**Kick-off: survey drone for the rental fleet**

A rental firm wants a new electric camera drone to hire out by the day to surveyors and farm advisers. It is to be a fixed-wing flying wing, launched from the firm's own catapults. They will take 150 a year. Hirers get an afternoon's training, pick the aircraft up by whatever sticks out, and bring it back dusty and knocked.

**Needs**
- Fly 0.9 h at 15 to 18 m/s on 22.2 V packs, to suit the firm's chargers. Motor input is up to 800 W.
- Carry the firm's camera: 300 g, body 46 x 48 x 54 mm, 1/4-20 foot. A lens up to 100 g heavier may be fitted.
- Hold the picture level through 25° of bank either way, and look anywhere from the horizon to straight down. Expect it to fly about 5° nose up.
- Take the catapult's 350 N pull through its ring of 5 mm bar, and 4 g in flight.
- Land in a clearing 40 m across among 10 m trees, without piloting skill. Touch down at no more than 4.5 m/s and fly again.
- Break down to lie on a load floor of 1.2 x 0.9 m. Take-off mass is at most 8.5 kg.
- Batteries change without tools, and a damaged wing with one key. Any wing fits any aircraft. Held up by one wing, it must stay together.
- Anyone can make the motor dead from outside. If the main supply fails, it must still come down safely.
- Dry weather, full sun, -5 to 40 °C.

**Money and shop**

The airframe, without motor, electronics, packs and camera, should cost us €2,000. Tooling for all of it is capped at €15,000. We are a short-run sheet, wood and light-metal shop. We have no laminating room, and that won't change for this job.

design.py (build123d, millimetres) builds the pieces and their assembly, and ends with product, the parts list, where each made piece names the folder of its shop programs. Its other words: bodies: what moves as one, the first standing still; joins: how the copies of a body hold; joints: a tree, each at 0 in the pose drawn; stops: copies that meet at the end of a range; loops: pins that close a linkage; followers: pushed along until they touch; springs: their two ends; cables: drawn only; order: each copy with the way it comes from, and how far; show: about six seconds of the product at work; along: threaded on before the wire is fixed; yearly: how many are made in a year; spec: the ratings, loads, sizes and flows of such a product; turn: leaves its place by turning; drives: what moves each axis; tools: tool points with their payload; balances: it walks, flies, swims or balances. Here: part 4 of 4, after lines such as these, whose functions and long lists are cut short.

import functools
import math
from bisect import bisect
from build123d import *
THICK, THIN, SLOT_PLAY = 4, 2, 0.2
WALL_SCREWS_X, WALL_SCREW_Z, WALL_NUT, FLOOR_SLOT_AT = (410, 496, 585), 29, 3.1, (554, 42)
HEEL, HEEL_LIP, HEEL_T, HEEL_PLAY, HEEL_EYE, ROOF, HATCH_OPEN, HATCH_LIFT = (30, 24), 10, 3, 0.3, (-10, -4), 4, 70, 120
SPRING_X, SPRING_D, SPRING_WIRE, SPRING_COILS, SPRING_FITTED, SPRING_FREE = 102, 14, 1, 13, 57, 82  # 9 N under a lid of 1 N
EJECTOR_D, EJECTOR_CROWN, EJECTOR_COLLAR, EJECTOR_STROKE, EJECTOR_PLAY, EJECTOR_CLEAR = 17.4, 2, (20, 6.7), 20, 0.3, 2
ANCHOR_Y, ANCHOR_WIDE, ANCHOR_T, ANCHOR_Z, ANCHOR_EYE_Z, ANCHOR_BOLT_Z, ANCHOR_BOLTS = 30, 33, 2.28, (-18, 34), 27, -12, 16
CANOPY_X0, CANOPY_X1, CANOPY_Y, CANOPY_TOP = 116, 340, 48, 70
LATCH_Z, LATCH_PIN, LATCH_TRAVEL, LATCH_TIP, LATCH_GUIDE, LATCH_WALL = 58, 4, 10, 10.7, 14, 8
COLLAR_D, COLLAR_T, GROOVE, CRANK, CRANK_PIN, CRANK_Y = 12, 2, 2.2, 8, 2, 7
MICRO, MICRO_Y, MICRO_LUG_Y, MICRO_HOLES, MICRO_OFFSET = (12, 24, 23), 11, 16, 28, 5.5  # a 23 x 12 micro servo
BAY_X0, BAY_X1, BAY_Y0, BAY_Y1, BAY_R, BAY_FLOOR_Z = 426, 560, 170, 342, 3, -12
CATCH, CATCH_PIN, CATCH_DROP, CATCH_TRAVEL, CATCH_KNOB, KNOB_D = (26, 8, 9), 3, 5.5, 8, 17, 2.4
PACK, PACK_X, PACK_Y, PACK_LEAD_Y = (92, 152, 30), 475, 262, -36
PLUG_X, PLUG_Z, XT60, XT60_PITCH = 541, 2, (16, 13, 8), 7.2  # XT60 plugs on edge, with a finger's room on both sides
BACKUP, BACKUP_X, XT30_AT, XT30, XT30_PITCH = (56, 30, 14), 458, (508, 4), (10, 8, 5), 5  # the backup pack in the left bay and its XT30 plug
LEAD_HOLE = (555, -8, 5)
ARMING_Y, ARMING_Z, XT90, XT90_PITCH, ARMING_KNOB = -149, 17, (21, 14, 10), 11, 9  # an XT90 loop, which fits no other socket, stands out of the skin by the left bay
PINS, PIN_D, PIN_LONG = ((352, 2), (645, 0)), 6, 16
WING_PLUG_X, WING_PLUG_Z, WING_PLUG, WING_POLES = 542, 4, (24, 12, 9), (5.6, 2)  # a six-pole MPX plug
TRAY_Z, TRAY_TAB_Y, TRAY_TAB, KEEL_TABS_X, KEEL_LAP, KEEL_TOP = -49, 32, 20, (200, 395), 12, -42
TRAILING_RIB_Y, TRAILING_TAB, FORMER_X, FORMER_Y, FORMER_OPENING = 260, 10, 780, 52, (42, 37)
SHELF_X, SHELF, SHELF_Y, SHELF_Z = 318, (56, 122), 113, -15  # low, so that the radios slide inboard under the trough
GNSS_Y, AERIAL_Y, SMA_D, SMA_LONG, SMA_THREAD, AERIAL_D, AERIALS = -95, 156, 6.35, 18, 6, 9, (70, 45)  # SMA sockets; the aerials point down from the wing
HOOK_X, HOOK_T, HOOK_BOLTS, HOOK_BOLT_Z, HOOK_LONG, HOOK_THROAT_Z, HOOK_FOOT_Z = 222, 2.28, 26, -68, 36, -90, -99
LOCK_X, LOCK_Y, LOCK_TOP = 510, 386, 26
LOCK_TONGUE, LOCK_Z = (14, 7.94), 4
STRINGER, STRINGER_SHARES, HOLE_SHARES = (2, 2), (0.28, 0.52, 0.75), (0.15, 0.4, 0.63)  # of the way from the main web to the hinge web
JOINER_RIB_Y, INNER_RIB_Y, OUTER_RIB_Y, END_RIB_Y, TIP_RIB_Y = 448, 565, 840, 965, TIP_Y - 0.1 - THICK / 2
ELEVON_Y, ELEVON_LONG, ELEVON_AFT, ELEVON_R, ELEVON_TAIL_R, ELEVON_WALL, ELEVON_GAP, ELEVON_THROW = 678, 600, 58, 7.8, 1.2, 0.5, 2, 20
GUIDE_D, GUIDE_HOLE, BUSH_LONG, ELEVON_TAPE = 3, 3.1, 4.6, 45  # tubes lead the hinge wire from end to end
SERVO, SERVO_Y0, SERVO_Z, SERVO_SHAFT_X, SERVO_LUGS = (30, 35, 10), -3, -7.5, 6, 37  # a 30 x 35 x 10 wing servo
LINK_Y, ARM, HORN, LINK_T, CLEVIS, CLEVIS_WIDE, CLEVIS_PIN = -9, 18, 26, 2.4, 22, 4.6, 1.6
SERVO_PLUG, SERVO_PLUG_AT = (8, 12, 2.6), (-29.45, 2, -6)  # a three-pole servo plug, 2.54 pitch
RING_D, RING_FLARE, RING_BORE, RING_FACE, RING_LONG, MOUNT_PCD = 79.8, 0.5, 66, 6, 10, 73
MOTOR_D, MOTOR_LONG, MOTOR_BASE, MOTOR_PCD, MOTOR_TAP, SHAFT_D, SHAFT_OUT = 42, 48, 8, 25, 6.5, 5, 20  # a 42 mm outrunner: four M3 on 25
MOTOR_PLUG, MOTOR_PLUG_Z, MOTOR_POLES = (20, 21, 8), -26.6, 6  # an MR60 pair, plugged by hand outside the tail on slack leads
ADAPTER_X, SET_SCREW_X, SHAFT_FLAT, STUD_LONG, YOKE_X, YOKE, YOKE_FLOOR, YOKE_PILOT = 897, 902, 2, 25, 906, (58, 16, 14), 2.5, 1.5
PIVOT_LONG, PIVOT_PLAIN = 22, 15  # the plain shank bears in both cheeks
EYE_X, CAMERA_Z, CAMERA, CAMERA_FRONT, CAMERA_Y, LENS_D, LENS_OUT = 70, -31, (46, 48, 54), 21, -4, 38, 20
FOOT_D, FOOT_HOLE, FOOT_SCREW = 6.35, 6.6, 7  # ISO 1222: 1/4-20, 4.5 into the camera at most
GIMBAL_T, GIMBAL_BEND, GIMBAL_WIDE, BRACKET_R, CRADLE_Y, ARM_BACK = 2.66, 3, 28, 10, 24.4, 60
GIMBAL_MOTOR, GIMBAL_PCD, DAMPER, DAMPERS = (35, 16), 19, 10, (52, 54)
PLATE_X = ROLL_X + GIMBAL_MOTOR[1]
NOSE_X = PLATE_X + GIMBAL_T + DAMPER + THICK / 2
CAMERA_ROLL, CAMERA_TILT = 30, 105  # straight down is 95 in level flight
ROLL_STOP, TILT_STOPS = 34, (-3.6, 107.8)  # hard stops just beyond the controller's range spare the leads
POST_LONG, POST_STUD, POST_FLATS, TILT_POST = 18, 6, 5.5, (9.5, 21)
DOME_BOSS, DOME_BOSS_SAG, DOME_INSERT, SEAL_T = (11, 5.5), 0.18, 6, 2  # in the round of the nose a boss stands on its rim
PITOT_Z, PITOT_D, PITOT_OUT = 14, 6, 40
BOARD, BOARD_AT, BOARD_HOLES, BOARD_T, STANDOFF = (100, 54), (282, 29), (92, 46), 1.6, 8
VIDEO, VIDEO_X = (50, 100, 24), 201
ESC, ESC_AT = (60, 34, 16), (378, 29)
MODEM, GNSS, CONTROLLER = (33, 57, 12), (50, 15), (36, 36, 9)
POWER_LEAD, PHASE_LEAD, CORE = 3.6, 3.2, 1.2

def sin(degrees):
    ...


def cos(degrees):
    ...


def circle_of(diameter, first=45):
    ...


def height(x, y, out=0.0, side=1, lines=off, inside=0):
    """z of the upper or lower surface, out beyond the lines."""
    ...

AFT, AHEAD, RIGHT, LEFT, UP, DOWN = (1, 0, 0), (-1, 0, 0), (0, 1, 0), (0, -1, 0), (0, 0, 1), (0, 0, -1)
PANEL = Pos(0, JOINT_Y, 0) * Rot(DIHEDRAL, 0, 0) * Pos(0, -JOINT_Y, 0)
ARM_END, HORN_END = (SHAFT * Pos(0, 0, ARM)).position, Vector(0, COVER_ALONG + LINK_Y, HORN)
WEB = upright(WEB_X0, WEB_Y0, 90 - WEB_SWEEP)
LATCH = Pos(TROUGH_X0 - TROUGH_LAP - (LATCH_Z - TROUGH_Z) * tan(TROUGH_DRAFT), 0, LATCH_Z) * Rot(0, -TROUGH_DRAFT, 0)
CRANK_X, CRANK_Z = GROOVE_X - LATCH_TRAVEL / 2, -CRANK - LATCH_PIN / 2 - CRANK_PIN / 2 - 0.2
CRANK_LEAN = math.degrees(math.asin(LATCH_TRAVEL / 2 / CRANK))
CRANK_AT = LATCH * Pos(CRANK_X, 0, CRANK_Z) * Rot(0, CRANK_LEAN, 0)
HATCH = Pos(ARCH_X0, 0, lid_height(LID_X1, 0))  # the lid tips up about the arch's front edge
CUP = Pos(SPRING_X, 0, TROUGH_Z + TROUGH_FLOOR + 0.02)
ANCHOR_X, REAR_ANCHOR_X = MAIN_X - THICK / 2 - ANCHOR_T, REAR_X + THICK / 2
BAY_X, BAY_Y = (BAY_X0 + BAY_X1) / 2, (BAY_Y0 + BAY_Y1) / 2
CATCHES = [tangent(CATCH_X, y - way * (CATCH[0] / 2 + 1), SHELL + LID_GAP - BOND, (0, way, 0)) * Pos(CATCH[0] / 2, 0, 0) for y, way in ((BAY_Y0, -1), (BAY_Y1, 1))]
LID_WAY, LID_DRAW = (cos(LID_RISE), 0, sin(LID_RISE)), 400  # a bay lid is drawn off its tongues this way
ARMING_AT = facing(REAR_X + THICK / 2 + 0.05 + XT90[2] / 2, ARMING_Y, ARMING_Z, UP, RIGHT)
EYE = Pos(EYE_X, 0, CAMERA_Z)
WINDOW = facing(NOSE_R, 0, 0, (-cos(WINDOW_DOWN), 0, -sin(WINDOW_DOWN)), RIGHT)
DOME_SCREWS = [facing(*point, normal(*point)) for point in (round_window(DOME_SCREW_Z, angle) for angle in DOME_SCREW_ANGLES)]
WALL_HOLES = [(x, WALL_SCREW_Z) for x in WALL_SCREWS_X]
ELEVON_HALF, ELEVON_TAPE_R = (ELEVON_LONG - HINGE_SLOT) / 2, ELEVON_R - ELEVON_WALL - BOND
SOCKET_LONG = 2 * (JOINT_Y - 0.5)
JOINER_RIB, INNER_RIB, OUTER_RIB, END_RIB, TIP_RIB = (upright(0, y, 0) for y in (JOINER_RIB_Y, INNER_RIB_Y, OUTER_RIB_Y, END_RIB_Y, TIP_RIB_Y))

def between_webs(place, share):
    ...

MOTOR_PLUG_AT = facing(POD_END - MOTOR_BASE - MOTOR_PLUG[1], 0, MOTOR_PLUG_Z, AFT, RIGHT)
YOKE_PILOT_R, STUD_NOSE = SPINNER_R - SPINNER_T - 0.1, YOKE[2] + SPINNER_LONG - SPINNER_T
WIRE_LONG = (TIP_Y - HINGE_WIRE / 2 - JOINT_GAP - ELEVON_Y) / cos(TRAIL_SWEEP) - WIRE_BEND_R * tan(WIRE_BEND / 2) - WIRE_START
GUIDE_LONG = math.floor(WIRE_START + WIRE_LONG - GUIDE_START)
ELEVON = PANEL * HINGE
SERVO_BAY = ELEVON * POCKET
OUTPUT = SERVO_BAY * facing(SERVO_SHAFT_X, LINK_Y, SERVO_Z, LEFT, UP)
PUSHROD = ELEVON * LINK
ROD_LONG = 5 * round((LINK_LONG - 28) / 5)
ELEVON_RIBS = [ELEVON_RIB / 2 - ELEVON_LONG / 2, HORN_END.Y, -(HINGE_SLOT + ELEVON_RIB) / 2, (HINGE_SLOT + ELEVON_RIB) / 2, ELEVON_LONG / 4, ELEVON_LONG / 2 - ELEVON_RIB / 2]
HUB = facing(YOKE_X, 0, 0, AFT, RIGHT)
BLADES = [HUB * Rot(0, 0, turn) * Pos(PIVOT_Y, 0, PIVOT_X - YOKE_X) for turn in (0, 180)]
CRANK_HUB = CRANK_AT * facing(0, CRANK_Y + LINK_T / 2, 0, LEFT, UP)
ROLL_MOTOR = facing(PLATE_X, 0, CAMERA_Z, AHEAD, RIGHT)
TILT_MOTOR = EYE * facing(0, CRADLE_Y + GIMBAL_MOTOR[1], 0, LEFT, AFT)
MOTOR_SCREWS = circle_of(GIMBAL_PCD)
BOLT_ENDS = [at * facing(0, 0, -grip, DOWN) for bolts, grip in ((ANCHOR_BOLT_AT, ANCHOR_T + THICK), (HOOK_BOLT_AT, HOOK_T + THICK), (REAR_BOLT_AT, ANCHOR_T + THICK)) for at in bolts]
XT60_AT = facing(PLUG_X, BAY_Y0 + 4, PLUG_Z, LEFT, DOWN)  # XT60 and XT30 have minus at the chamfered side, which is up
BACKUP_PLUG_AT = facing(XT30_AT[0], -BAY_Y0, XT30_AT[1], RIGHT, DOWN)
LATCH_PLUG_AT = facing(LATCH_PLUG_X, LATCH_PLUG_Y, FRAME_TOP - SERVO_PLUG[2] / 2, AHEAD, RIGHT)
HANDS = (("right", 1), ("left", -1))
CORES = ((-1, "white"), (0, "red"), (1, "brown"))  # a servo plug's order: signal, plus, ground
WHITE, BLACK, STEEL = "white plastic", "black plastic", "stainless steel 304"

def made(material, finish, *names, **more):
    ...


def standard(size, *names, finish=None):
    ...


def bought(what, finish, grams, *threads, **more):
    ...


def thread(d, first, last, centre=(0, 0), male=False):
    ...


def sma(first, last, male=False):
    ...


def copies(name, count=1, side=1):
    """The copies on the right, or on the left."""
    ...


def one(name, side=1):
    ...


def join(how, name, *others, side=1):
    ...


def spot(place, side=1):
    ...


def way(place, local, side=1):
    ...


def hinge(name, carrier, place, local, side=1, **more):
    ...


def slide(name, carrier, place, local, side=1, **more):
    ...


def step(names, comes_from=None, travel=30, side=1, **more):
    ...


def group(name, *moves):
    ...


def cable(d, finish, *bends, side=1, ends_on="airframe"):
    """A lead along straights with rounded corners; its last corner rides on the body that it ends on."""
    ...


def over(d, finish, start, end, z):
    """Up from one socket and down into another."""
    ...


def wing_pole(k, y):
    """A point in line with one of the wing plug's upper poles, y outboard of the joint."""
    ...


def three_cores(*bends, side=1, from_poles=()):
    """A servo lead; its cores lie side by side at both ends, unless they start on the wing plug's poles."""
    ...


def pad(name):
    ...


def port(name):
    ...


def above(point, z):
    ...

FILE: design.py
def power_leads():
    duct_z, low_z, esc_back, esc_top = -26, -39, ESC_AT[0] + ESC[0] / 2, TRAY_Z + ESC[2]
    inner, outer, boss, boss_y = XT60_AT.position.Y - XT60[1], XT60_AT.position.Y + XT60[1], PACK_X + PACK[0] / 2 + 2, PACK_Y + PACK_LEAD_Y
    leads = []
    for pole, finish, k in (("plus", "red", -1), ("minus", "black", 1)):
        x, z = PLUG_X, PLUG_Z + k * XT60_PITCH / 2
        leads += [cable(POWER_LEAD, finish, (boss, boss_y, z), (x, boss_y, z), (x, outer, z), side=side) for _, side in HANDS]
        right, left = pad("right " + pole), pad("left " + pole)
        leads.append(cable(POWER_LEAD, finish, (x, inner, z), (x, 118, z), (470 - 8 * k, right[1], duct_z), above(right, duct_z), right))
        leads.append(cable(POWER_LEAD, finish, (x, -inner, z), (x, -118, z), (470, 2.2 * k - 14.5, -32 + 2.5 * k), (405, 2.2 * k - 14.5, -32 + 2.5 * k),
                           (358, left[1], duct_z + 3), above(left, duct_z + 3), left))
    live, switched = (tuple((ARMING_AT * Pos(k * XT90_PITCH / 2, 0, -XT90[1])).position) for k in (1, -1))
    leads.append(cable(POWER_LEAD, "red", live, above(live, -9), (584, -95, -9), (584, 41, duct_z + 1), (400, 43, duct_z), above(pad("motor plus"), duct_z), pad("motor plus")))
    leads.append(cable(POWER_LEAD, "red", switched, above(switched, -14), (590, -100, -15), (590, 43, duct_z - 5), (460, 39, low_z), (esc_back, 39, low_z)))
    leads.append(over(POWER_LEAD, "black", pad("motor minus"), (ESC_AT[0] - 25, pad("motor minus")[1], esc_top), -14))
    for finish, k in (("red", -1), ("black", 1)):
        (x, y, z), (pad_x, pad_y, pad_z), e = BACKUP_PLUG_AT.position + Vector(0, 0, k * XT30_PITCH / 2), pad("backup"), 1.25 * k
        leads.append(cable(1.6, finish, (BACKUP_X + BACKUP[0] / 2, y - 11, z), (x, y - XT30[1] - 6, z), (x, y - XT30[1], z)))
        leads.append(cable(1.6, finish, (x, y + XT30[1], z), (x, -128, z), (450, e - 22, e - 24), (400, e - 22, -24), (350, e, -8), (pad_x + e, pad_y + e, -8), (pad_x + e, pad_y, pad_z)))
    for k, finish in enumerate(("blue", "yellow", "black")):
        e, socket = 3.6 * (k - 1), MOTOR_PLUG_AT * Pos(MOTOR_POLES * (k - 1), 0, -MOTOR_PLUG[1])
        slack = [(x + e, y, e - 26) for x, y in ((635, 34), (650, -34), (715, -28), (735, 30))]  # the motor comes out of the tail on it
        leads.append(cable(PHASE_LEAD, finish, (esc_back, 22 + e, low_z), (600, 22 + e, low_z), *slack, (FORMER_X - 10, e, MOTOR_PLUG_Z), socket * Pos(0, 0, -24), socket))
    return leads


def servo_leads():
    leads, plug = [], SERVO_BAY * Pos(SERVO_PLUG_AT)
    for hand, side in HANDS:
        start = port(hand + " elevon")
        y = side * start[1]
        for k, finish in CORES:
            e, sway = 0.9 * k, 1.6 * k
            slack = [(LEAD_HOLE[0] + sway * cos(120 * n), BAY_Y0 + 35 + 28 * n, LEAD_HOLE[1] + 3 * n + sway * sin(120 * n)) for n in range(4)]
            leads.append(cable(CORE, finish, (start[0] + e, y + e, start[2]), (start[0] + e, y + e, e - 22), (402, y + e, e - 27), (432, y + e, e - 27), (450, 48 + e, e - 12), (510 + e, 100 + e, e - 16),
                               (LEAD_HOLE[0] + 1.3 * k, 135, LEAD_HOLE[1]), (LEAD_HOLE[0] + 1.3 * k, BAY_Y0 + 14, LEAD_HOLE[1]), *slack,
                               wing_pole(k, -36), wing_pole(k, -WING_PLUG[1]), side=side))
        hole_x = between_webs(JOINER_RIB, HOLE_SHARES[1])
        leads += three_cores(*[PANEL * Pos(hole_x, JOINER_RIB_Y + y, 1) for y in (-16, 8)],
                             SERVO_BAY * Pos(-6, -14, -24), *[plug * Pos(0, y, z) for y, z in ((2, -18), (19, -16), (19, 0), (SERVO_PLUG[1], 0))], side=side, from_poles=(WING_PLUG[1], 36))
        leads += three_cores(*[plug * Pos(x, y, 0) for x, y in ((0, -SERVO_PLUG[1]), (0, -22), (23, -22), (23, SERVO_Y0 - SERVO_PLUG_AT[1]))], side=side)
    return leads


def signal_leads():
    video_top, controller_x, controller_back = TRAY_Z + VIDEO[2], NOSE_X + (THICK + CONTROLLER[2]) / 2, NOSE_X + THICK / 2 + CONTROLLER[2]
    shelf_z, aerial_side = SHELF_Z + 5, AERIAL_Y - 4
    stator_x, stator_y, motor_r = PLATE_X - 2.5, CRADLE_Y + GIMBAL_MOTOR[1] - 2.5, GIMBAL_MOTOR[0] / 2
    latch_lead = LATCH * Pos(CRANK_X, MICRO_Y + MICRO[1], CRANK_Z - 12)
    return [
        over(2.6, "grey", pad("autopilot"), port("power"), -15),
        over(2.6, "red", pad("servos"), port("servos"), -15),
        over(2.6, "red", pad("payload"), (VIDEO_X + 18, pad("payload")[1], video_top), -12),
        over(2, "white", (ESC_AT[0] - 25, ESC_AT[1] - 13, TRAY_Z + ESC[2]), port("motor"), -13),
        cable(2, "red", (VIDEO_X + 18, 10, video_top), (VIDEO_X + 18, 10, -15), (controller_back, 10, -15)),
        cable(2, "grey", port("gimbal"), above(port("gimbal"), -15), (VIDEO_X, -8, -15), (controller_back, -8, -15)),
        cable(1.6, "black", (controller_x, CONTROLLER[0] / 2, -21), (controller_x, 42, -21), (stator_x, 42, CAMERA_Z), (stator_x, motor_r, CAMERA_Z)),
        cable(1.6, "black", (controller_x, CONTROLLER[0] / 2, -23), (controller_x, 45, -23), (152, 47, -23), (135, 54, 2), (EYE_X, stator_y, -2), (EYE_X, stator_y, CAMERA_Z + motor_r), ends_on="camera roll"),
        cable(2.4, "black", (VIDEO_X - VIDEO[0] / 2, -43, -28), (148, -43, -28), (122, -62, CAMERA_Z), (EYE_X, -48, CAMERA_Z), (EYE_X, CAMERA_Y - CAMERA[1] / 2, CAMERA_Z), ends_on="camera tilt"),
        *three_cores(latch_lead, latch_lead * Pos(0, 12, 0), Pos(72, 50, 16), LATCH_PLUG_AT * Pos(0, 0, 30), LATCH_PLUG_AT * Pos(0, 0, SERVO_PLUG[1])),
        *three_cores(LATCH_PLUG_AT * Pos(0, 0, -SERVO_PLUG[1]), LATCH_PLUG_AT * Pos(0, 0, -22), Pos(146, 76, 8), Pos(200, 76, 2), Pos(above(port("latch"), -4)), Pos(port("latch"))),
        cable(2, "grey", (24, 0, PITOT_Z), (38, 0, PITOT_Z), (70, -62, 10), (130, -75, 4), (200, -76, 2), above(port("pitot"), -4), port("pitot")),
        cable(2.6, "black", (SHELF_X - GNSS[0] / 2, GNSS_Y, shelf_z), (port("position")[0], GNSS_Y, shelf_z), above(port("position"), 0), port("position")),
        cable(2.6, "black", (SHELF_X - MODEM[0] / 2, SHELF_Y, SHELF_Z + 7), (266, SHELF_Y, SHELF_Z + 7), (266, 40, 2), above(port("modem"), 0), port("modem")),
        cable(2, "white", (SHELF_X, SHELF_Y + MODEM[1] / 2, shelf_z), (SHELF_X, aerial_side, shelf_z)),
        cable(2, "white", (VIDEO_X + 18, -44, video_top), (VIDEO_X + 18, -44, -12), (255, -126, shelf_z), (SHELF_X, -132, shelf_z), (SHELF_X, -aerial_side, shelf_z)),
    ]


def rigging():
    """The tether by which the lid draws the canopy out; it lies over all the webbing. The canopy's lines are stowed in its pack."""
    z, eye = CANOPY_TOP - 11, HATCH * Pos(HEEL_EYE[0], 0, HEEL_EYE[1])
    return [cable(1.5, "white", (CANOPY_X1, 0, z), (450, 0, z), (620, 30, z), (630, 8, z), (465, -14, z), (470, -34, z), eye * Pos(-20, -30, -12), eye * Pos(0, -24, 0), eye, ends_on="hatch")]


THIN_RIBS = ["Inner rib", "Middle rib", "Outer rib", "End rib"]
STRIPS = {skin: [f"{skin} spar cap", *[f"{skin} {place} stringer" for place in ("front", "middle", "rear")]] for skin in ("Upper", "Lower")}


def side_bodies(hand, side):
    return {f"{hand} elevon": copies("Elevon skin", 2, side) + copies("Elevon rib", len(ELEVON_RIBS), side) + copies("Elevon tape", 2, side) + copies("Hinge tube", 2, side) + copies("Horn", 1, side),
            f"{hand} servo arm": [one(name, side) for name in ("Wing servo output", "Servo arm", "Arm screw")],
            f"{hand} pushrod": [copy for name, count in (("Clevis", 2), ("Clevis pin", 2), ("Clevis clip", 2), ("Rod nut", 2), ("Pushrod", 1), ("Rod sleeve", 1)) for copy in copies(name, count, side)],
            f"{hand} blade": copies("Blade", 1, side),
            f"{hand} bay lid": [f"{hand.title()} bay lid-1", f"{hand.title()} lid frame-1"] + copies("Catch body", 2, side),
            **{f"{hand} {end} catch": [bolt] for end, bolt in zip(("inner", "outer"), copies("Catch bolt", 2, side))}}


def side_joins(hand, side):
    upper, lower, lid, lid_frame, frame, tape, tail_tape, scoop = (f"{hand.title()} {name}-1" for name in (
        "upper skin", "lower skin", "bay lid", "lid frame", "servo frame", "panel tape", "tail tape", "scoop"))
    ribs, skins = ["Root rib", "Joiner rib", *THIN_RIBS, "Tip rib"], copies("Elevon skin", 2, side)
    under_both, elevon_ribs, bushes = [*ribs, "Inner hinge rib", "Outer hinge rib", "Hinge web", tape], copies("Elevon rib", len(ELEVON_RIBS), side), copies("Hinge bush", 2, side)
    glued = [*[(shell, "Longeron", "Bay rib", "Joint rib", "Trailing rib", tail_tape) for shell in ("Lower shell-1", "Upper shell-1")],
             ("Skid pad", "Belly doubler-1", "Belly skid-1"), (scoop, "Lower shell-1"), ("Pack stop", "Access cover-1"), ("Trailing rib", "Rear spar-1"), ("Shelf", "Aerial socket"),
             ("Longeron", "Main spar-1", "Rear spar-1", "Nose bulkhead-1", "Tail bulkhead-1", "Shelf", "Spar socket-1"),
             ("Bay rib", "Main spar-1", "Rear spar-1", "Shelf", "Bay floor", "Spar socket-1", "Power socket"),
             ("Joint rib", "Main spar-1", "Rear spar-1", "Bay floor", "Spar socket-1", "Lock tongue", "Wing socket", "Keeper"), ("Bay floor", "Main spar-1", "Rear spar-1"),
             (lower, upper, *STRIPS["Lower"], *under_both), (upper, frame, *STRIPS["Upper"], *under_both),
             *[(cap, "Root web", "Main web", "Root rib", "Joiner rib", "Tip rib") for cap in ("Upper spar cap", "Lower spar cap")],
             ("Root web", "Root rib", "Joiner rib"), ("Main web", *ribs[1:]), ("Hinge web", *ribs, "Inner hinge rib", "Outer hinge rib"), ("Joiner", "Root rib", "Joiner rib"),
             ("Root rib", "Lock block", "Wing plug", *copies("Alignment pin", 2, side)), (frame, "Servo socket"), ("Pushrod", "Rod sleeve"),
             ("Inner hinge rib", bushes[0]), ("Middle rib", bushes[1]), ("Outer hinge rib", "Wire guide"), *zip(copies("Hinge tube", 2, side), *[elevon_ribs[k::3] for k in range(3)]),
             (skins[0], skins[1], "Horn"), *[(skin, *elevon_ribs, *copies("Elevon tape", 2, side)) for skin in skins], (lid, lid_frame, *copies("Catch body", 2, side))]
    pressed = [("Tip rib", *copies("Tee nut", 2, side)), ("Longeron", *copies("Wall nut", len(WALL_HOLES), side)),  # their prongs bite into the wood
               (frame, *copies("Cover insert", 4, side), *copies("Servo insert", 2, side)),  # knurled and melted in
               ("Power socket", "Battery plug"), ("Servo socket", "Servo plug")]  # sprung contacts
    snapped = zip(copies("Clevis pin", 2, side), copies("Clevis clip", 2, side))
    tied = [("Battery strap", "Battery", "Bay floor")]  # pulled tight and closed by hook and loop
    return [pair for how, rows in (("glue", glued), ("press", pressed), ("snap", snapped), ("tie", tied)) for row in rows for pair in join(how, *row, side=side)]


def side_joints(hand, side):
    catches = [f"{hand} {end} catch" for end in ("inner", "outer")]
    return [hinge(f"{hand} elevon", "airframe", ELEVON, RIGHT, side, range=[-ELEVON_THROW, ELEVON_THROW]),
            hinge(f"{hand} servo arm", "airframe", OUTPUT, DOWN, side, range=[-35, 35]),
            hinge(f"{hand} pushrod", f"{hand} servo arm", PUSHROD, RIGHT, side, range=[-40, 40]),
            hinge(f"{hand} blade", "propeller", BLADES[side < 0], LEFT, range=[0, 90], holds_by="load"),
            slide(f"{hand} bay lid", "airframe", Pos(BAY_X, BAY_Y, height(BAY_X, BAY_Y)), LID_WAY, side, range=[0, LID_DRAW], comes_out=True, after={name: CATCH_TRAVEL for name in catches},
                  holds_by=[copies("Catch bolt", 2, side)[0], one("Bay rib", side)]),
            *[slide(name, f"{hand} bay lid", place, AHEAD, side, range=[0, CATCH_TRAVEL], holds_by=[body, bolt])
              for name, place, body, bolt in zip(catches, CATCHES, copies("Catch body", 2, side), copies("Catch bolt", 2, side))]]


def frame_side(side):
    out, inward = (0, side, 0), (0, -side, 0)
    return [step(copies("Wall nut", len(WALL_HOLES), side), out, 10), step("Trailing rib", AFT, 10, side),
            step("Shelf", out, 130, side), step("Aerial socket", UP, 60, side), step("Bay floor", out, 200, side), step("Battery strap", side=side, in_place="threaded"),
            group(f"joint rib {side}", step("Joint rib", side=side), step("Lock tongue", inward, 60, side), step(["Wing socket", "Keeper"], inward, 20, side)), step(f"@joint rib {side}", out),
            step("Power socket", side=side, path=[[0, 20 * side, 0], [0, 0, 60]])]


def panel_steps(hand, side):
    up, aft, outward, pocket = way(PANEL, UP, side), way(ELEVON, AFT, side), way(ELEVON, RIGHT, side), way(SERVO_BAY, UP, side)
    tip, inward, shaft, rod_aft = way(PANEL, RIGHT, side), (0, -side, 0), way(OUTPUT, UP, side), way(PUSHROD, AFT, side)
    upper, lower, frame, fin, tape = (f"{hand.title()} {name}-1" for name in ("upper skin", "lower skin", "servo frame", "fin", "panel tape"))
    along_web, bushes, tubes = way(PANEL * WEB, AHEAD, side), copies("Hinge bush", 2, side), copies("Hinge tube", 2, side)
    skins, clevises, nuts, back = copies("Elevon skin", 2, side), copies("Clevis", 2, side), copies("Rod nut", 2, side), lambda v: [-k for k in v]
    at = lambda names, *rest, **more: step(names, *rest, side=side, **more)
    return [group(
        f"{hand} panel", at(lower), at(tape, up), at(STRIPS["Lower"], up, 60),
        group(f"{hand} ribs", at("Main web"), at(THIN_RIBS, back(up), 60), at("Joiner rib", along_web, 10), at("Root web", along_web, 10), at("Hinge web", up, 50), at(bushes[1], outward, 10)),
        at(f"@{hand} ribs", up, 60), at(STRIPS["Upper"], up),
        at(["Inner hinge rib", "Outer hinge rib"], up, 40), at(bushes[0], outward, 10), at("Wire guide", outward, 10),
        group(f"{hand} root", at("Root rib"), at("Lock block", back(inward)), at("Wing plug", back(inward)), at(copies("Alignment pin", 2, side), inward)), at(f"@{hand} root", inward, 60),
        at("Joiner", inward, 130),
        group(f"{hand} tip", at("Tip rib"), at(copies("Tee nut", 2, side), back(tip), 10)), at(f"@{hand} tip", tip, 20),
        group(f"{hand} top", at(frame), at(copies("Cover insert", 4, side) + copies("Servo insert", 2, side) + copies("Servo socket", 1, side), pocket, 20), at(upper, pocket)), at(f"@{hand} top", up, 60),
        group(f"{hand} elevon", at(skins[1]), at(copies("Elevon tape", 2, side), up), at(copies("Elevon rib", len(ELEVON_RIBS), side), up),
              at(tubes[0], back(outward), ELEVON_LONG / 2), at(tubes[1], outward, ELEVON_LONG / 2), at(skins[0], up), at("Horn", up)), at(f"@{hand} elevon", aft, 80),
        at("Hinge wire", outward, round(WIRE_LONG) + 30), at(fin, tip), at(copies("Fin screw", 2, side), tip, 80),
        group(f"{hand} servo", at(["Wing servo", "Wing servo output"]), at("Servo arm", shaft, 10), at("Arm screw", shaft, 10)), at(f"@{hand} servo", pocket),
        at("Servo plug", path=[[7 * k for k in way(SERVO_BAY, LEFT, side)], [30 * k for k in pocket]]),
        at(copies("Servo screw", 2, side), pocket), at("Servo cover", pocket), at(copies("Cover screw", 4, side), pocket, 10),
        group(f"{hand} pushrod", at("Pushrod"), at("Rod sleeve", rod_aft, 130), at(nuts[0], back(rod_aft)), at(nuts[1], rod_aft), at(clevises[0], back(rod_aft)), at(clevises[1], rod_aft)),
        at(f"@{hand} pushrod", up), at(copies("Clevis pin", 2, side), shaft, 10), at(copies("Clevis clip", 2, side), way(PUSHROD, UP, side), 10)),
        at(f"@{hand} panel", back(inward), 220), at("Lock screw", UP)]


def bay_steps(hand, side):
    return [step("Battery", side=side, path=[[0, 0, 60]]), step("Battery plug", side=side, path=[[0, 10 * side, 0], [0, 0, 60]]), step(f"{hand.title()} lid frame", LID_WAY),
            *[step([body, bolt], path=[[10 * k for k in way(place, AHEAD, side)], [0, 0, 30]]) for place, body, bolt in zip(CATCHES, copies("Catch body", 2, side), copies("Catch bolt", 2, side))]]


LATCH_AHEAD = way(LATCH, AHEAD)
FRAME_BOLTS, FRAME_WASHERS, FRAME_NUTS = (copies(name, len(BOLT_ENDS)) for name in ("Frame bolt", "Frame washer", "Frame nut"))
STATOR_SCREWS, ROTOR_SCREWS = ([copies(name, 4, side) for side in (1, -1)] for name in ("Stator screw", "Rotor screw"))
MOTOR = "brushless outrunner motor 42 x 48, 450 rpm/V, 22.2 V 800 W, two ball bearings"
WING_SERVO, MICRO_SERVO = "wing servo 30 x 35 x 10, 8.4 V, 1.0 N m, steel gears, magnetic sensor", "micro servo 23 x 12 x 24, 8.4 V, 0.4 N m, metal gears"
GIMBAL_DRIVE, SPRING_CATCH = "gimbal motor 35 x 16, 22.2 V 0.15 N m, hollow shaft, magnetic encoder", "spring rod hatch catch, 3 mm bolt"

product = {
    "name": "Flying-wing survey aircraft",
    "yearly": 150,
    "balances": True,  # it flies; it has no undercarriage, and lies on its skid and one tip's bumper
    "pieces": {
        **made("ASA", WHITE, "Lower shell", "Upper shell", "Trough", "Parachute lid", "Right bay lid", "Left bay lid", "Right upper skin", "Right lower skin", "Left upper skin",
               "Left lower skin", "Elevon skin", "Arch", "Lid heel", "Lid tongue", "Spring cup", "Ejector", "Dome boss", "Horn", "Access frame", "Pitot socket",
               "Right scoop", "Left scoop", "Right lid frame", "Left lid frame"),
        **made("resin", "white paint", "Right fin", "Left fin"),
        **made("ASA", BLACK, "Right servo frame", "Left servo frame", "Lock block", "Latch housing"),
        **made("ABS", WHITE, "Access cover", "Elevon rib", "Lid tab", "Inner hinge rib", "Outer hinge rib", "Front lid bow", "Rear lid bow"),
        **made("PC", "grey plastic", "Belly skid"),
        **made("PC", "clear", "Camera dome"),
        **made("plywood", "black paint", "Main spar"),
        **made("plywood", "plywood", "Rear spar", "Nose bulkhead", "Tail bulkhead", "Longeron", "Bay rib", "Joint rib", "Bay floor", "Tray", "Keel", "Shelf", "Root rib", "Joiner rib",
               *THIN_RIBS, "Tip rib", "Root web", "Main web", "Hinge web", "Trailing rib", "Tail former", "Keeper"),
        **made("foam", "dark grey foam", "Autopilot pad", "Skid pad", "Pack stop"),
        **made("aluminium 7075-T6", "aluminium", "Spar socket", "Joiner", "Yoke"),
        **made("aluminium 7075-T6", "aluminium", "Lock tongue", threads=[thread(5, LOCK_TONGUE[1] / 2, -LOCK_TONGUE[1] / 2, (0, LOCK_Y))]),
        **made("aluminium 6061-T6", "aluminium", "Tail ring", threads=[thread(3, 0, -RING_FACE, centre) for centre in circle_of(MOUNT_PCD)]),
        **made("aluminium 6061-T6", "aluminium", "Motor mount"),
        **made("aluminium 3003-H14", "aluminium", "Spinner"),
        **made("aluminium 5052-H32", "aluminium", "Gimbal plate", "Roll arm", "Cradle"),
        **made(STEEL, STEEL, "Launch hook", "Anchor"),
        **made("stainless steel 303", STEEL, "Latch pin"),
        **made("spring steel", "spring steel", "Hinge wire", "Ejector spring"),
        **made("FR4", "green", "Power board"),
        **made("ASA", WHITE, "Belly doubler", "Servo cover"),

        **standard("ISO4762 M3x12", "Frame bolt"), **standard("ISO7089 M3", "Frame washer", "Damper washer"), **standard("ISO10511 M3", "Frame nut", "Pivot nut"),
        **standard("ISO4762 M3x8", "Fin screw", "Mount screw", "Motor screw", finish="blackened steel"), **standard("ISO4762 M2x5", "Servo screw"),
        **standard("ISO7380 M5x25", "Lock screw", finish="blackened steel"), **standard("ISO7380 M2.5x5", "Cover screw", "Arm screw", "Crank screw", finish="blackened steel"),
        **standard("ISO7380 M2.5x6", "Stator screw", "Rotor screw", "Dome screw", finish="blackened steel"), **standard(f"INSERT M2.5x{DOME_INSERT}", "Dome insert"),
        **standard("ISO7380 M3x5", "Standoff screw", "Board screw"), **standard("ISO7380 M3x6", "Access screw", "Damper front screw", "Latch screw"), **standard("ISO7380 M3x8", "Damper rear screw", "Spinner screw"),
        **standard("ISO7380 M3x6", "Wall screw", finish="blackened steel"),
        **standard("INSERT M2.5x4", "Cover insert"), **standard("INSERT M2x3", "Servo insert"), **standard("INSERT M3x4", "Access insert", "Latch insert"), **standard("TAPPING 2.2x9.5", "Latch servo screw"),
        **standard(f"ISO2338 {PIN_D}x{PIN_LONG}", "Alignment pin"), **standard(f"ISO2338 {CRANK_PIN}x12", "Crank pin"),
        **standard(f"ROD M2.5x{ROD_LONG}", "Pushrod"), **standard("ISO4032 M2.5", "Rod nut"), **standard("ISO4032 M3", "Post nut"), **standard("ISO7040 M8", "Hub nut"), **standard("ISO4026 M4x6", "Set screw"),
        "Tee nut": bought("tee nut M3", "zinc steel", 0.6, thread(3, 1, 0.2 - THICK), material="mild steel S235"),
        "Wall nut": bought("tee nut M3, short", "zinc steel", 0.55, thread(3, 1, -WALL_NUT), material="mild steel S235"),
        # A blade pulls 850 N at full speed: 650 MPa in the plain shank
        "Pivot screw": bought("propeller pivot bolt M3 x 22, plain for 15, class 12.9", "blackened steel", 1.6, thread(3, -PIVOT_PLAIN, -PIVOT_LONG, male=True), material="alloy steel 42CrMo4"),
        "Standoff": bought("hexagon spacer M3 x 8, female", "aluminium", 0.4, thread(3, 0, STANDOFF), material="aluminium 6061-T6"),
        "Stop post": bought(f"hexagon spacer M3 x {POST_LONG}, male and female", "zinc steel", 3.6, thread(3, 0, -POST_STUD, male=True), thread(3, POST_LONG, POST_LONG - POST_STUD), material="mild steel S235"),
        "Clevis": bought("clevis M2.5", "zinc steel", 1.3, {**thread(2.5, 0, 0), "from": [CLEVIS, 0, 0], "to": [11, 0, 0]}, material="mild steel S235"),
        "Clevis pin": bought("grooved clevis pin 1.6 x 6.1", "zinc steel", 0.1, material="mild steel S235"),
        "Clevis clip": bought("E-clip for a 1.2 groove", "blackened steel", 0.01, material="spring steel"),
        "Camera screw": bought("camera screw 1/4-20 x 7", STEEL, 3, thread(FOOT_D, 0, -FOOT_SCREW, male=True), material=STEEL),
        "Rod sleeve": bought("carbon tube 4 x 2.6", BLACK, 1.2),
        **{strips[0]: bought(f"pultruded carbon strip 8 x 1, cut for the {skin.lower()} cap", BLACK, 9.5) for skin, strips in STRIPS.items()},
        **{name: bought(f"pultruded carbon rod 2 x 2, cut for the {name.lower()}", BLACK, grams) for name, grams in zip(STRIPS["Upper"][1:] + STRIPS["Lower"][1:], (3.3, 3.2, 4.5, 4.7, 4.6, 4.5))},
        **{name: bought(f"glass tape 20 wide, laid in epoxy as the {name.lower()}", "#b9c4b0 plastic", grams)
           for name, grams in (("Nose tape", 9), ("Right tail tape", 0.8), ("Left tail tape", 0.8), ("Right panel tape", 7), ("Left panel tape", 7))},
        "Elevon tape": bought("glass tape 11 wide, laid in epoxy", "#b9c4b0 plastic", 1.4),
        "Hinge tube": bought(f"carbon tube 3 x 2, {ELEVON_HALF:g} long", BLACK, 1.8),
        "Wire guide": bought(f"carbon tube 3 x 2, {GUIDE_LONG} long", BLACK, 0.6),
        "Hinge bush": bought(f"brass tube 3 x 2, {BUSH_LONG} long", "brass", 0.15, material="brass C260"),
        "Motor stator": bought(MOTOR, "blackened steel", 110, *[thread(3, 0, -MOTOR_TAP, centre) for centre in circle_of(MOTOR_PCD)]),
        "Motor rotor": bought(MOTOR, "aluminium", 80),
        "Adapter": bought("propeller adapter 5 mm, M8", "aluminium", 9, thread(8, STUD_LONG, YOKE[2], male=True), thread(3, STUD_NOSE, STUD_NOSE - 10),
                          {**thread(4, 0, 0), "from": [0, 8, SET_SCREW_X - YOKE_X], "to": [0, SHAFT_D / 2, SET_SCREW_X - YOKE_X]}),
        "Blade": bought("folding propeller blade 12 x 8, 8 mm root", BLACK, 10, material="PA6-GF30"),
        "Wing servo": bought(WING_SERVO, BLACK, 26),
        "Wing servo output": bought(WING_SERVO, "zinc steel", 1.2, thread(2.5, 0, -5)),
        "Servo arm": bought("servo arm 18 mm, 25 teeth", "blackened steel", 1.5, material="aluminium 6061-T6"),
        "Latch servo": bought(MICRO_SERVO, BLACK, 15),
        "Latch servo output": bought(MICRO_SERVO, "brass", 1.2, thread(2.5, 0, -5)),
        "Crank": bought("servo arm 8 mm, 25 teeth", "aluminium", 0.8, material="aluminium 6061-T6"),
        "Gimbal stator": bought(GIMBAL_DRIVE, BLACK, 30, *[thread(2.5, 0, 4, centre) for centre in MOTOR_SCREWS]),
        "Gimbal rotor": bought(GIMBAL_DRIVE, "blackened steel", 20, *[thread(2.5, GIMBAL_MOTOR[1], GIMBAL_MOTOR[1] - 4, centre) for centre in MOTOR_SCREWS]),
        "Damper": bought("silicone bobbin damper 10 x 10, M3 female", "blue rubber", 1.5, thread(3, 0, 4.2), thread(3, DAMPER, DAMPER - 4.2), material="silicone"),
        "Camera": bought("survey camera with lens, 12 V 4 W", BLACK, 300, thread(FOOT_D, -CAMERA[0] / 2, 6 - CAMERA[0] / 2)),
        "Gimbal controller": bought("two-axis gimbal controller module, 22.2 V 1.5 A", BLACK, 18),
        "Video unit": bought("video recorder and transmitter module, 22.2 V 10 W", "dark grey paint", 190),
        "Autopilot": bought("autopilot module, 5 V 2.5 W, two inertial units and barometer", "dark grey plastic", 75),
        "Motor controller": bought("brushless speed controller 60 A 22.2 V with brake and current limit", "blue paint", 65),
        "Backup battery": bought("lithium battery 2S 7.4 V 0.85 Ah with protection and thermistor", "blue plastic", 48),
        "Battery": bought("lithium battery 6S 22.2 V 8 Ah with protection and thermistor", "dark grey plastic", 900),
        "Modem": bought("telemetry radio module 900 MHz, 5 V 1 W", "aluminium", 30),
        "Satellite receiver": bought("satellite receiver with compass, 5 V 0.3 W", BLACK, 33),
        "Aerial": bought("flexible whip aerial 900 MHz, SMA", BLACK, 7, sma(SMA_THREAD, 0)),
        "Video aerial": bought("flexible stub aerial 2.4 GHz, SMA", BLACK, 5, sma(SMA_THREAD, 0)),
        "Aerial socket": bought("SMA elbow bulkhead socket", "brass", 4, sma(SMA_THREAD + 3 - SMA_LONG, -SMA_LONG, male=True), material="brass C360"),
        "Pitot probe": bought("pitot probe with airspeed sensor, 5 V", "aluminium", 8),
        "Power socket": bought("XT60 inlet, shrouded pins, 60 A", "yellow plastic", 3.5, material="PA6"),
        "Battery plug": bought("XT60 battery connector, female, 60 A", "yellow plastic", 3.5, material="PA6"),
        "Arming socket": bought("XT90 socket, female, 90 A", "yellow plastic", 7, material="PA6"),
        "Arming plug": bought("XT90 loop plug with grip, 90 A", BLACK, 11, material="PA6"),
        "Backup socket": bought("XT30 inlet, shrouded pins, 30 A", "yellow plastic", 1, material="PA6"),
        "Backup plug": bought("XT30 battery connector, female, 30 A", "yellow plastic", 1, material="PA6"),
        "Motor socket": bought("MR60 three-pole socket, 60 A", "yellow plastic", 4, material="PA6"),
        "Motor plug": bought("MR60 three-pole plug, 60 A", "yellow plastic", 4, material="PA6"),
        "Servo socket": bought("three-pole servo socket", BLACK, 0.4, material="PA6"),
        "Servo plug": bought("three-pole servo plug", BLACK, 0.4, material="PA6"),
        "Dome seal": bought("self-adhesive foam tape 3 x 2", "dark grey foam", 0.3, material="foam"),
        "Wing socket": bought("six-pole MPX socket", "green plastic", 3, material="PA6"),
        "Wing plug": bought("six-pole MPX plug", "green plastic", 3, material="PA6"),
        "Catch body": bought(SPRING_CATCH, WHITE, 2),
        "Catch bolt": bought(SPRING_CATCH, "brass", 1.5),
        "Battery strap": bought("hook-and-loop strap 20 x 300", "black fabric", 6, material="fabric"),
        "Canopy": bought("packed annular ripstop parachute, 2.1 m, with lines", "orange fabric", 380, material="fabric"),  # drag coefficient 2.2: it sinks at 3.9 m/s
        "Riser": bought("sewn polyamide webbing riser with three legs, 20 wide", "black fabric", 40, material="fabric"),
    },
    "bodies": {
        "airframe": ["Lower shell-1"],
        "propeller": [one(name) for name in ("Motor rotor", "Adapter", "Set screw", "Yoke", "Hub nut", "Spinner", "Spinner screw")] + copies("Pivot screw", 2) + copies("Pivot nut", 2),
        "hatch": ["Parachute lid-1", "Lid heel-1", "Lid tongue-1", "Front lid bow-1", "Rear lid bow-1", *copies("Lid tab", 4)],
        "ejector": ["Ejector-1"],
        "latch": ["Latch pin-1"],
        "latch crank": ["Latch servo output-1", "Crank-1", "Crank screw-1", "Crank pin-1"],
        "camera roll": ["Gimbal rotor-1", "Roll arm-1", "Stop post-3", "Post nut-1", "Gimbal stator-2", *ROTOR_SCREWS[0], *STATOR_SCREWS[1]],
        "camera tilt": ["Gimbal rotor-2", "Cradle-1", "Camera-1", "Camera screw-1", *ROTOR_SCREWS[1]],
        **side_bodies(*HANDS[0]), **side_bodies(*HANDS[1]),
    },
    "joins": [
        *join("glue", "Lower shell", "Upper shell", "Main spar", "Rear spar", "Nose bulkhead", "Tail bulkhead", "Tail former", "Keel", "Nose tape", "Tail ring", *copies("Dome boss", len(DOME_SCREWS))),
        *join("glue", "Upper shell", "Main spar", "Rear spar", "Tail bulkhead", "Tail former", "Nose tape", "Trough", "Tail ring", "Pitot socket", "Arch"),
        *join("glue", "Trough", "Main spar", "Rear spar", "Nose bulkhead", "Access frame", "Servo socket-3", "Spring cup"),
        *join("glue", "Keel", "Nose bulkhead", "Main spar", "Rear spar"), *join("glue", "Lower shell", "Belly doubler"), *join("glue", "Skid pad-1", "Skid pad-2"),
        *join("glue", "Tray", "Main spar", "Nose bulkhead", "Keel"), *join("glue", "Pitot socket", "Pitot probe"), *join("glue", "Camera dome", "Dome seal"),
        *join("glue", "Rear spar", "Arming socket"), *join("glue", "Bay rib-2", "Backup socket"), *join("glue", "Motor stator", "Motor plug"),
        *join("glue", "Parachute lid", "Lid heel", "Lid tongue", "Front lid bow", "Rear lid bow", *copies("Lid tab", 4)), *join("glue", "Crank", "Crank pin"),
        # These units hold by hook-and-loop or foam tape and come off by hand
        *join("glue", "Tray", "Video unit", "Autopilot pad", "Motor controller"), *join("glue", "Autopilot pad", "Autopilot"), *join("glue", "Nose bulkhead", "Gimbal controller"),
        *join("glue", "Shelf-1", "Modem"), *join("glue", "Shelf-2", "Satellite receiver"), *join("glue", "Bay rib-2", "Backup battery"),
        # Knurled inserts, melted in
        *join("press", "Access frame", *copies("Access insert", 4)), *join("press", "Latch housing", *copies("Latch insert", 2)),
        *[[boss, insert, "press"] for boss, insert in zip(copies("Dome boss", len(DOME_SCREWS)), copies("Dome insert", len(DOME_SCREWS)))],
        # Plugs hold by their sprung contacts
        *join("press", "Arming socket", "Arming plug"), *join("press", "Backup socket", "Backup plug"), *join("press", "Motor plug", "Motor socket"), *join("press", "Servo socket-3", "Servo plug-3"),
        *join("rests", "Canopy", "Access cover"), *join("rests", "Riser", "Access cover", *copies("Anchor", 3)),  # the riser is looped through the anchors and sewn to the canopy's lines
        *side_joins(*HANDS[0]), *side_joins(*HANDS[1]),
    ],
    "joints": [
        hinge("propeller", "airframe", HUB, UP),
        *side_joints(*HANDS[0]), *side_joints(*HANDS[1]),
        slide("latch", "airframe", LATCH, AHEAD, range=[0, LATCH_TRAVEL]),
        hinge("latch crank", "airframe", CRANK_HUB, UP, range=[0, round(2 * CRANK_LEAN, 1)]),
        slide("hatch", "airframe", HATCH, UP, type="turn-slide", about=list(RIGHT), range={"turn": [0, HATCH_OPEN], "slide": [0, HATCH_LIFT]}, comes_out=True,
              after={"latch": LATCH_TRAVEL, "hatch.turn": HATCH_OPEN}, holds_by=["Latch pin-1", "Lid tongue-1"]),
        slide("ejector", "airframe", CUP, UP, range=[-EJECTOR_CLEAR, EJECTOR_STROKE]),
        hinge("camera roll", "airframe", ROLL_MOTOR, DOWN, range=[-CAMERA_ROLL, CAMERA_ROLL]),
        hinge("camera tilt", "camera roll", TILT_MOTOR, UP, range=[0, CAMERA_TILT]),
    ],
    "stops": [
        {"joint": "latch", "at": 0, "between": ["Latch pin-1", "Latch housing-1"]},
        *[{"joint": "ejector", "at": at, "between": ["Ejector-1", stop]} for at, stop in ((-EJECTOR_CLEAR, "Trough-1"), (EJECTOR_STROKE, "Spring cup-1"))],
        *[{"joint": "camera roll", "at": side * ROLL_STOP, "between": ["Roll arm-1", post]} for post, (_, side) in zip(copies("Stop post", 2), HANDS)],
        *[{"joint": "camera tilt", "at": at, "between": ["Cradle-1", "Stop post-3"]} for at in TILT_STOPS],
        *[{"joint": f"{hand} blade", "at": angle, "between": [one("Blade", side), stop]} for hand, side in HANDS for angle, stop in ((0, "Yoke-1"), (90, "Spinner-1"))],
        *[{"joint": f"{hand} {end} catch", "at": at, "between": [bolt, body]} for hand, side in HANDS for at in (0, CATCH_TRAVEL)
          for end, body, bolt in zip(("inner", "outer"), copies("Catch body", 2, side), copies("Catch bolt", 2, side))],
    ],
    "loops": [
        *[{"between": [f"{hand} pushrod", f"{hand} elevon"], "at": spot(ELEVON * Pos(HORN_END), side), "axis": way(ELEVON, RIGHT, side)} for hand, side in HANDS],
        {"between": ["latch", "latch crank"], "type": "slot", "at": spot(CRANK_AT * Pos(0, 0, CRANK)), "axis": list(RIGHT), "along": way(LATCH, UP)},
    ],
    "followers": [{"joint": "ejector", "between": ["Ejector-1", "Lid tongue-1"], "toward": 1}],
    "springs": [{"copy": "Ejector spring-1", "from": ["airframe", spot(CUP)], "to": ["ejector", spot(CUP * Pos(0, 0, SPRING_FITTED))]}],
    "drives": [
        {"joint": "propeller", "by": ["Motor stator-1", "Motor rotor-1"], "rated": 0.7, "peak": 1, "speed": 54000},
        *[{"joint": f"{hand} elevon", "by": [one("Wing servo", side), one("Wing servo output", side)], "rated": 0.85, "peak": 1.4, "speed": 275} for hand, side in HANDS],
        {"joint": "latch", "by": ["Latch servo-1", "Latch servo output-1"], "rated": 25, "peak": 50, "speed": 50},
        *[{"joint": joint, "by": [f"Gimbal stator-{k}", f"Gimbal rotor-{k}"], "rated": 0.08, "peak": 0.15, "speed": 60} for k, joint in ((1, "camera roll"), (2, "camera tilt"))],
    ],
    "tools": [{"on": "Camera-1", "at": spot(EYE), "payload_kg": 0.1}],  # a heavier lens

    # Rails. 22.2 V, 35 A: two packs in parallel, by XT60 plugs and a 60 A fuse each to the power board, which measures current and voltage.
    #   22.2 V, 31 A: through the arming plug (the stop: pulled from outside, the motor is dead) to the motor controller; three phases to the motor's plug.
    #     At full throttle the propeller takes 28 A (0.56 N m). On fresh packs at rest it would take 35 A; the controller is set to limit the current to 31 A, 781 W at 25.2 V.
    #   22.2 V, 1.5 A, fused: video unit, and from it the gimbal controller, which drives and reads the roll and tilt motors; the camera hangs on the video unit.
    #   8.4 V, 3 A from a step-down converter, backed through diodes by the 2S pack in the left bay (unplugged and charged with the others): the autopilot's servo rail;
    #     leads to both elevon servos (wing plugs, servo plugs) and the latch servo (servo plug).
    #   5 V, 2 A from a step-down converter, which the main packs or the 2S pack feed through diodes: autopilot, and from it the satellite receiver, pitot sensor and modem.
    #     Throttle and gimbal commands leave by their own leads; the modem and the video unit each have a coax to their aerial.
    "cables": power_leads() + servo_leads() + signal_leads() + rigging(),
    "order": [
        step("Lower shell"), step(["Right scoop", "Left scoop"], DOWN), step("Belly doubler", DOWN), step("Skid pad-1", DOWN), step("Skid pad-2", DOWN), step("Belly skid", DOWN, 70),
        *[move for k, at in enumerate(DOME_SCREWS) for move in (step(f"Dome boss-{k + 1}", way(at, DOWN), 120), step(f"Dome insert-{k + 1}", way(at, UP)))],
        step(["Nose tape", "Right tail tape", "Left tail tape", "Tail former"], UP, 60),
        group("frame",
              step("Main spar"), step(copies("Anchor", 2), AHEAD), step(FRAME_BOLTS[:4], AHEAD), step(FRAME_WASHERS[:4], AFT), step(FRAME_NUTS[:4], AFT),
              group("tray", step("Tray"), step(copies("Standoff", 4), UP), step(copies("Standoff screw", 4), DOWN, 8), step("Power board", UP), step(copies("Board screw", 4), UP)),
              step("@tray", AHEAD),
              group("gimbal", step(["Gimbal stator-1", "Gimbal rotor-1"]), step("Gimbal plate", AFT), step(STATOR_SCREWS[0], AFT), step(copies("Damper", 4), AFT),
                    step(copies("Damper front screw", 2) + copies("Stop post", 2), AHEAD), step("Roll arm", AHEAD), step(ROTOR_SCREWS[0], AHEAD, 20), step("Stop post-3", LEFT), step("Post nut", RIGHT),
                    group("camera", step(["Gimbal stator-2", "Gimbal rotor-2"]), step("Cradle", LEFT), step(ROTOR_SCREWS[1], LEFT), step("Camera", LEFT, 60), step("Camera screw", DOWN)),
                    step("@camera", AHEAD, 80), step(STATOR_SCREWS[1], RIGHT), step("Nose bulkhead", AFT), step([*copies("Damper washer", 4), "Gimbal controller"], AFT),
                    step(copies("Damper rear screw", 4), AFT)),
              step("@gimbal", AHEAD),
              step(["Video unit", "Autopilot pad", "Motor controller"], UP, 80), step("Autopilot", UP, 80),
              step(copies("Longeron", 2), UP, 140), step(["Rear spar", "Tail bulkhead"], DOWN, 130), step(copies("Bay rib", 2), UP, 80), step("Spar socket", RIGHT, SOCKET_LONG + 10),
              step(["Anchor-3", "Arming socket"], AFT), step(FRAME_BOLTS[7:], AFT), step(FRAME_WASHERS[7:], AHEAD), step(FRAME_NUTS[7:], AHEAD),
              group("keel", step("Keel"), step("Launch hook", RIGHT), step(FRAME_BOLTS[4:7], RIGHT), step(FRAME_WASHERS[4:7], LEFT), step(FRAME_NUTS[4:7], LEFT)), step("@keel", DOWN, 50),
              *frame_side(1), *frame_side(-1), step("Backup socket", path=[[0, -12, 0], [0, 0, 60]]),
              step(["Modem", "Satellite receiver"], UP, 60)),
        step("@frame", UP, 200), step("Tail ring", UP, 60),
        group("trough", step("Trough"), group("access frame", step("Access frame"), step(copies("Access insert", 4), UP, 10)), step("@access frame", DOWN),
              group("latch", step("Latch housing"), step(copies("Latch insert", 2), way(LATCH, AFT), 10), step(["Latch servo", "Latch servo output"], LEFT, 40), step(copies("Latch servo screw", 2), LEFT, 40), step("Crank", LEFT),
                    step("Crank screw", LEFT), step("Latch pin", LATCH_AHEAD, 40), step("Crank pin", LEFT)),
              step("@latch", LATCH_AHEAD, 40), step(copies("Latch screw", 2), way(LATCH, AFT)), step("Servo socket-3", DOWN), step("Servo plug-3", AHEAD, 10),
              group("ejector", step("Spring cup"), step("Ejector", DOWN, 70), step("Ejector spring", DOWN, 70)), step("@ejector", UP, 80)),
        step("@trough", UP, 100), *[step(copies("Wall screw", len(WALL_HOLES), side), (0, -side, 0), 10) for _, side in HANDS],
        group("top", step("Upper shell"), step("Pitot socket", path=[[25, 0, 0], [0, 0, -40]])), step("@top", UP, 120), step("Pitot probe", AHEAD, 40), step("Arch", UP),
        group("dome", step("Camera dome"), step("Dome seal", way(WINDOW, DOWN))), step("@dome", way(WINDOW, UP), 40),
        *[step(f"Dome screw-{k + 1}", way(at, UP)) for k, at in enumerate(DOME_SCREWS)],
        step(["Aerial", "Video aerial"], DOWN, 15), step("Access cover", UP, 90), step(copies("Access screw", 4) + copies("Pack stop", 2), UP, 90),
        group("motor", step(["Motor stator", "Motor rotor"]), step("Motor mount", AFT), step(copies("Motor screw", 4), AFT), step("Motor plug", AHEAD), step("Motor socket", AHEAD)),
        step("@motor", AFT, 70), step(copies("Mount screw", 4), AFT),
        *panel_steps(*HANDS[0]), *panel_steps(*HANDS[1]),
        step("Lid tongue", path=[[8, 0, 0], [0, 0, 50]]), step("Lid heel", path=[[-HEEL_LIP - 3, 0, 0], [0, 0, 30]]), step("Riser", in_place="threaded"), step("Canopy", UP, 90),
        group("lid", step("Parachute lid"), step(["Front lid bow", "Rear lid bow", *copies("Lid tab", 4)], DOWN)), step("@lid", UP, 60),  # bonded to its tongue and heel where they lie, which sets the latch
        step("Backup battery", UP, 60), step("Backup plug", path=[[0, -6, 0], [0, 0, 60]]),
        *bay_steps(*HANDS[0]), *bay_steps(*HANDS[1]), step(["Right bay lid", "Left bay lid"], UP),
        group("propeller", step("Yoke"), step(copies("Blade", 2), AFT), *[step(f"{name}-{k + 1}", way(blade, side)) for name, side in (("Pivot screw", RIGHT), ("Pivot nut", LEFT)) for k, blade in enumerate(BLADES)]),
        step("Adapter", AFT), step("Set screw", UP, 60), step("@propeller", AFT, 60), step("Hub nut", AFT, 40), step("Spinner", AFT, 40), step("Spinner screw", AFT),
        step("Arming plug", UP),
    ],
    "show": [
        {"move": {"propeller": 720, "right elevon": ELEVON_THROW, "left elevon": -ELEVON_THROW, "camera tilt": CAMERA_TILT}, "seconds": 1.1},
        {"move": {"propeller": 1440, "right elevon": -ELEVON_THROW, "left elevon": ELEVON_THROW, "camera roll": CAMERA_ROLL}, "seconds": 1.1},
        {"move": {"propeller": 2160, "right elevon": -15, "left elevon": -15, "camera roll": -CAMERA_ROLL}, "seconds": 1},
        {"move": {"right blade": 90, "left blade": 90, "right elevon": 0, "left elevon": 0, "camera roll": 0, "camera tilt": 0, "latch": LATCH_TRAVEL}, "seconds": 0.7},
        {"move": {"hatch.turn": HATCH_OPEN, **{f"{hand} {end} catch": CATCH_TRAVEL for hand, _ in HANDS for end in ("inner", "outer")}}, "seconds": 1.1},
        {"move": {"hatch.slide": HATCH_LIFT, "right bay lid": 60, "left bay lid": 60}, "seconds": 1},
    ],
    "spec": {"grams": 6500, "volts": 22.2, "watts": 800, "run_hours": 0.9,
             "loads": [{"on": "Launch hook-1", "newtons": 350, "way": list(AHEAD), "at": spot(Pos(HOOK_X - 2, 0, HOOK_THROAT_Z))},  # 5 g on the catapult
                       *[{"on": anchor, "newtons": 210, "way": [0.8, 0, 0.6], "at": spot(Pos(ANCHOR_X, ANCHOR_Y, ANCHOR_EYE_Z + 2), side)}  # 6 g as the canopy opens
                         for anchor, (_, side) in zip(copies("Anchor", 2), HANDS)],
                       {"on": "Anchor-3", "newtons": 140, "way": [-0.4, 0, 0.9], "at": spot(Pos(REAR_ANCHOR_X, 0, ANCHOR_EYE_Z + 2))},
                       {"on": "Main web-1", "newtons": 65, "way": list(UP), "at": spot(PANEL * WEB * Pos(350, 0, 0))},  # a panel's lift at 4 g, less its weight
                       {"joint": "hatch.turn", "newtons": 25}]},
}
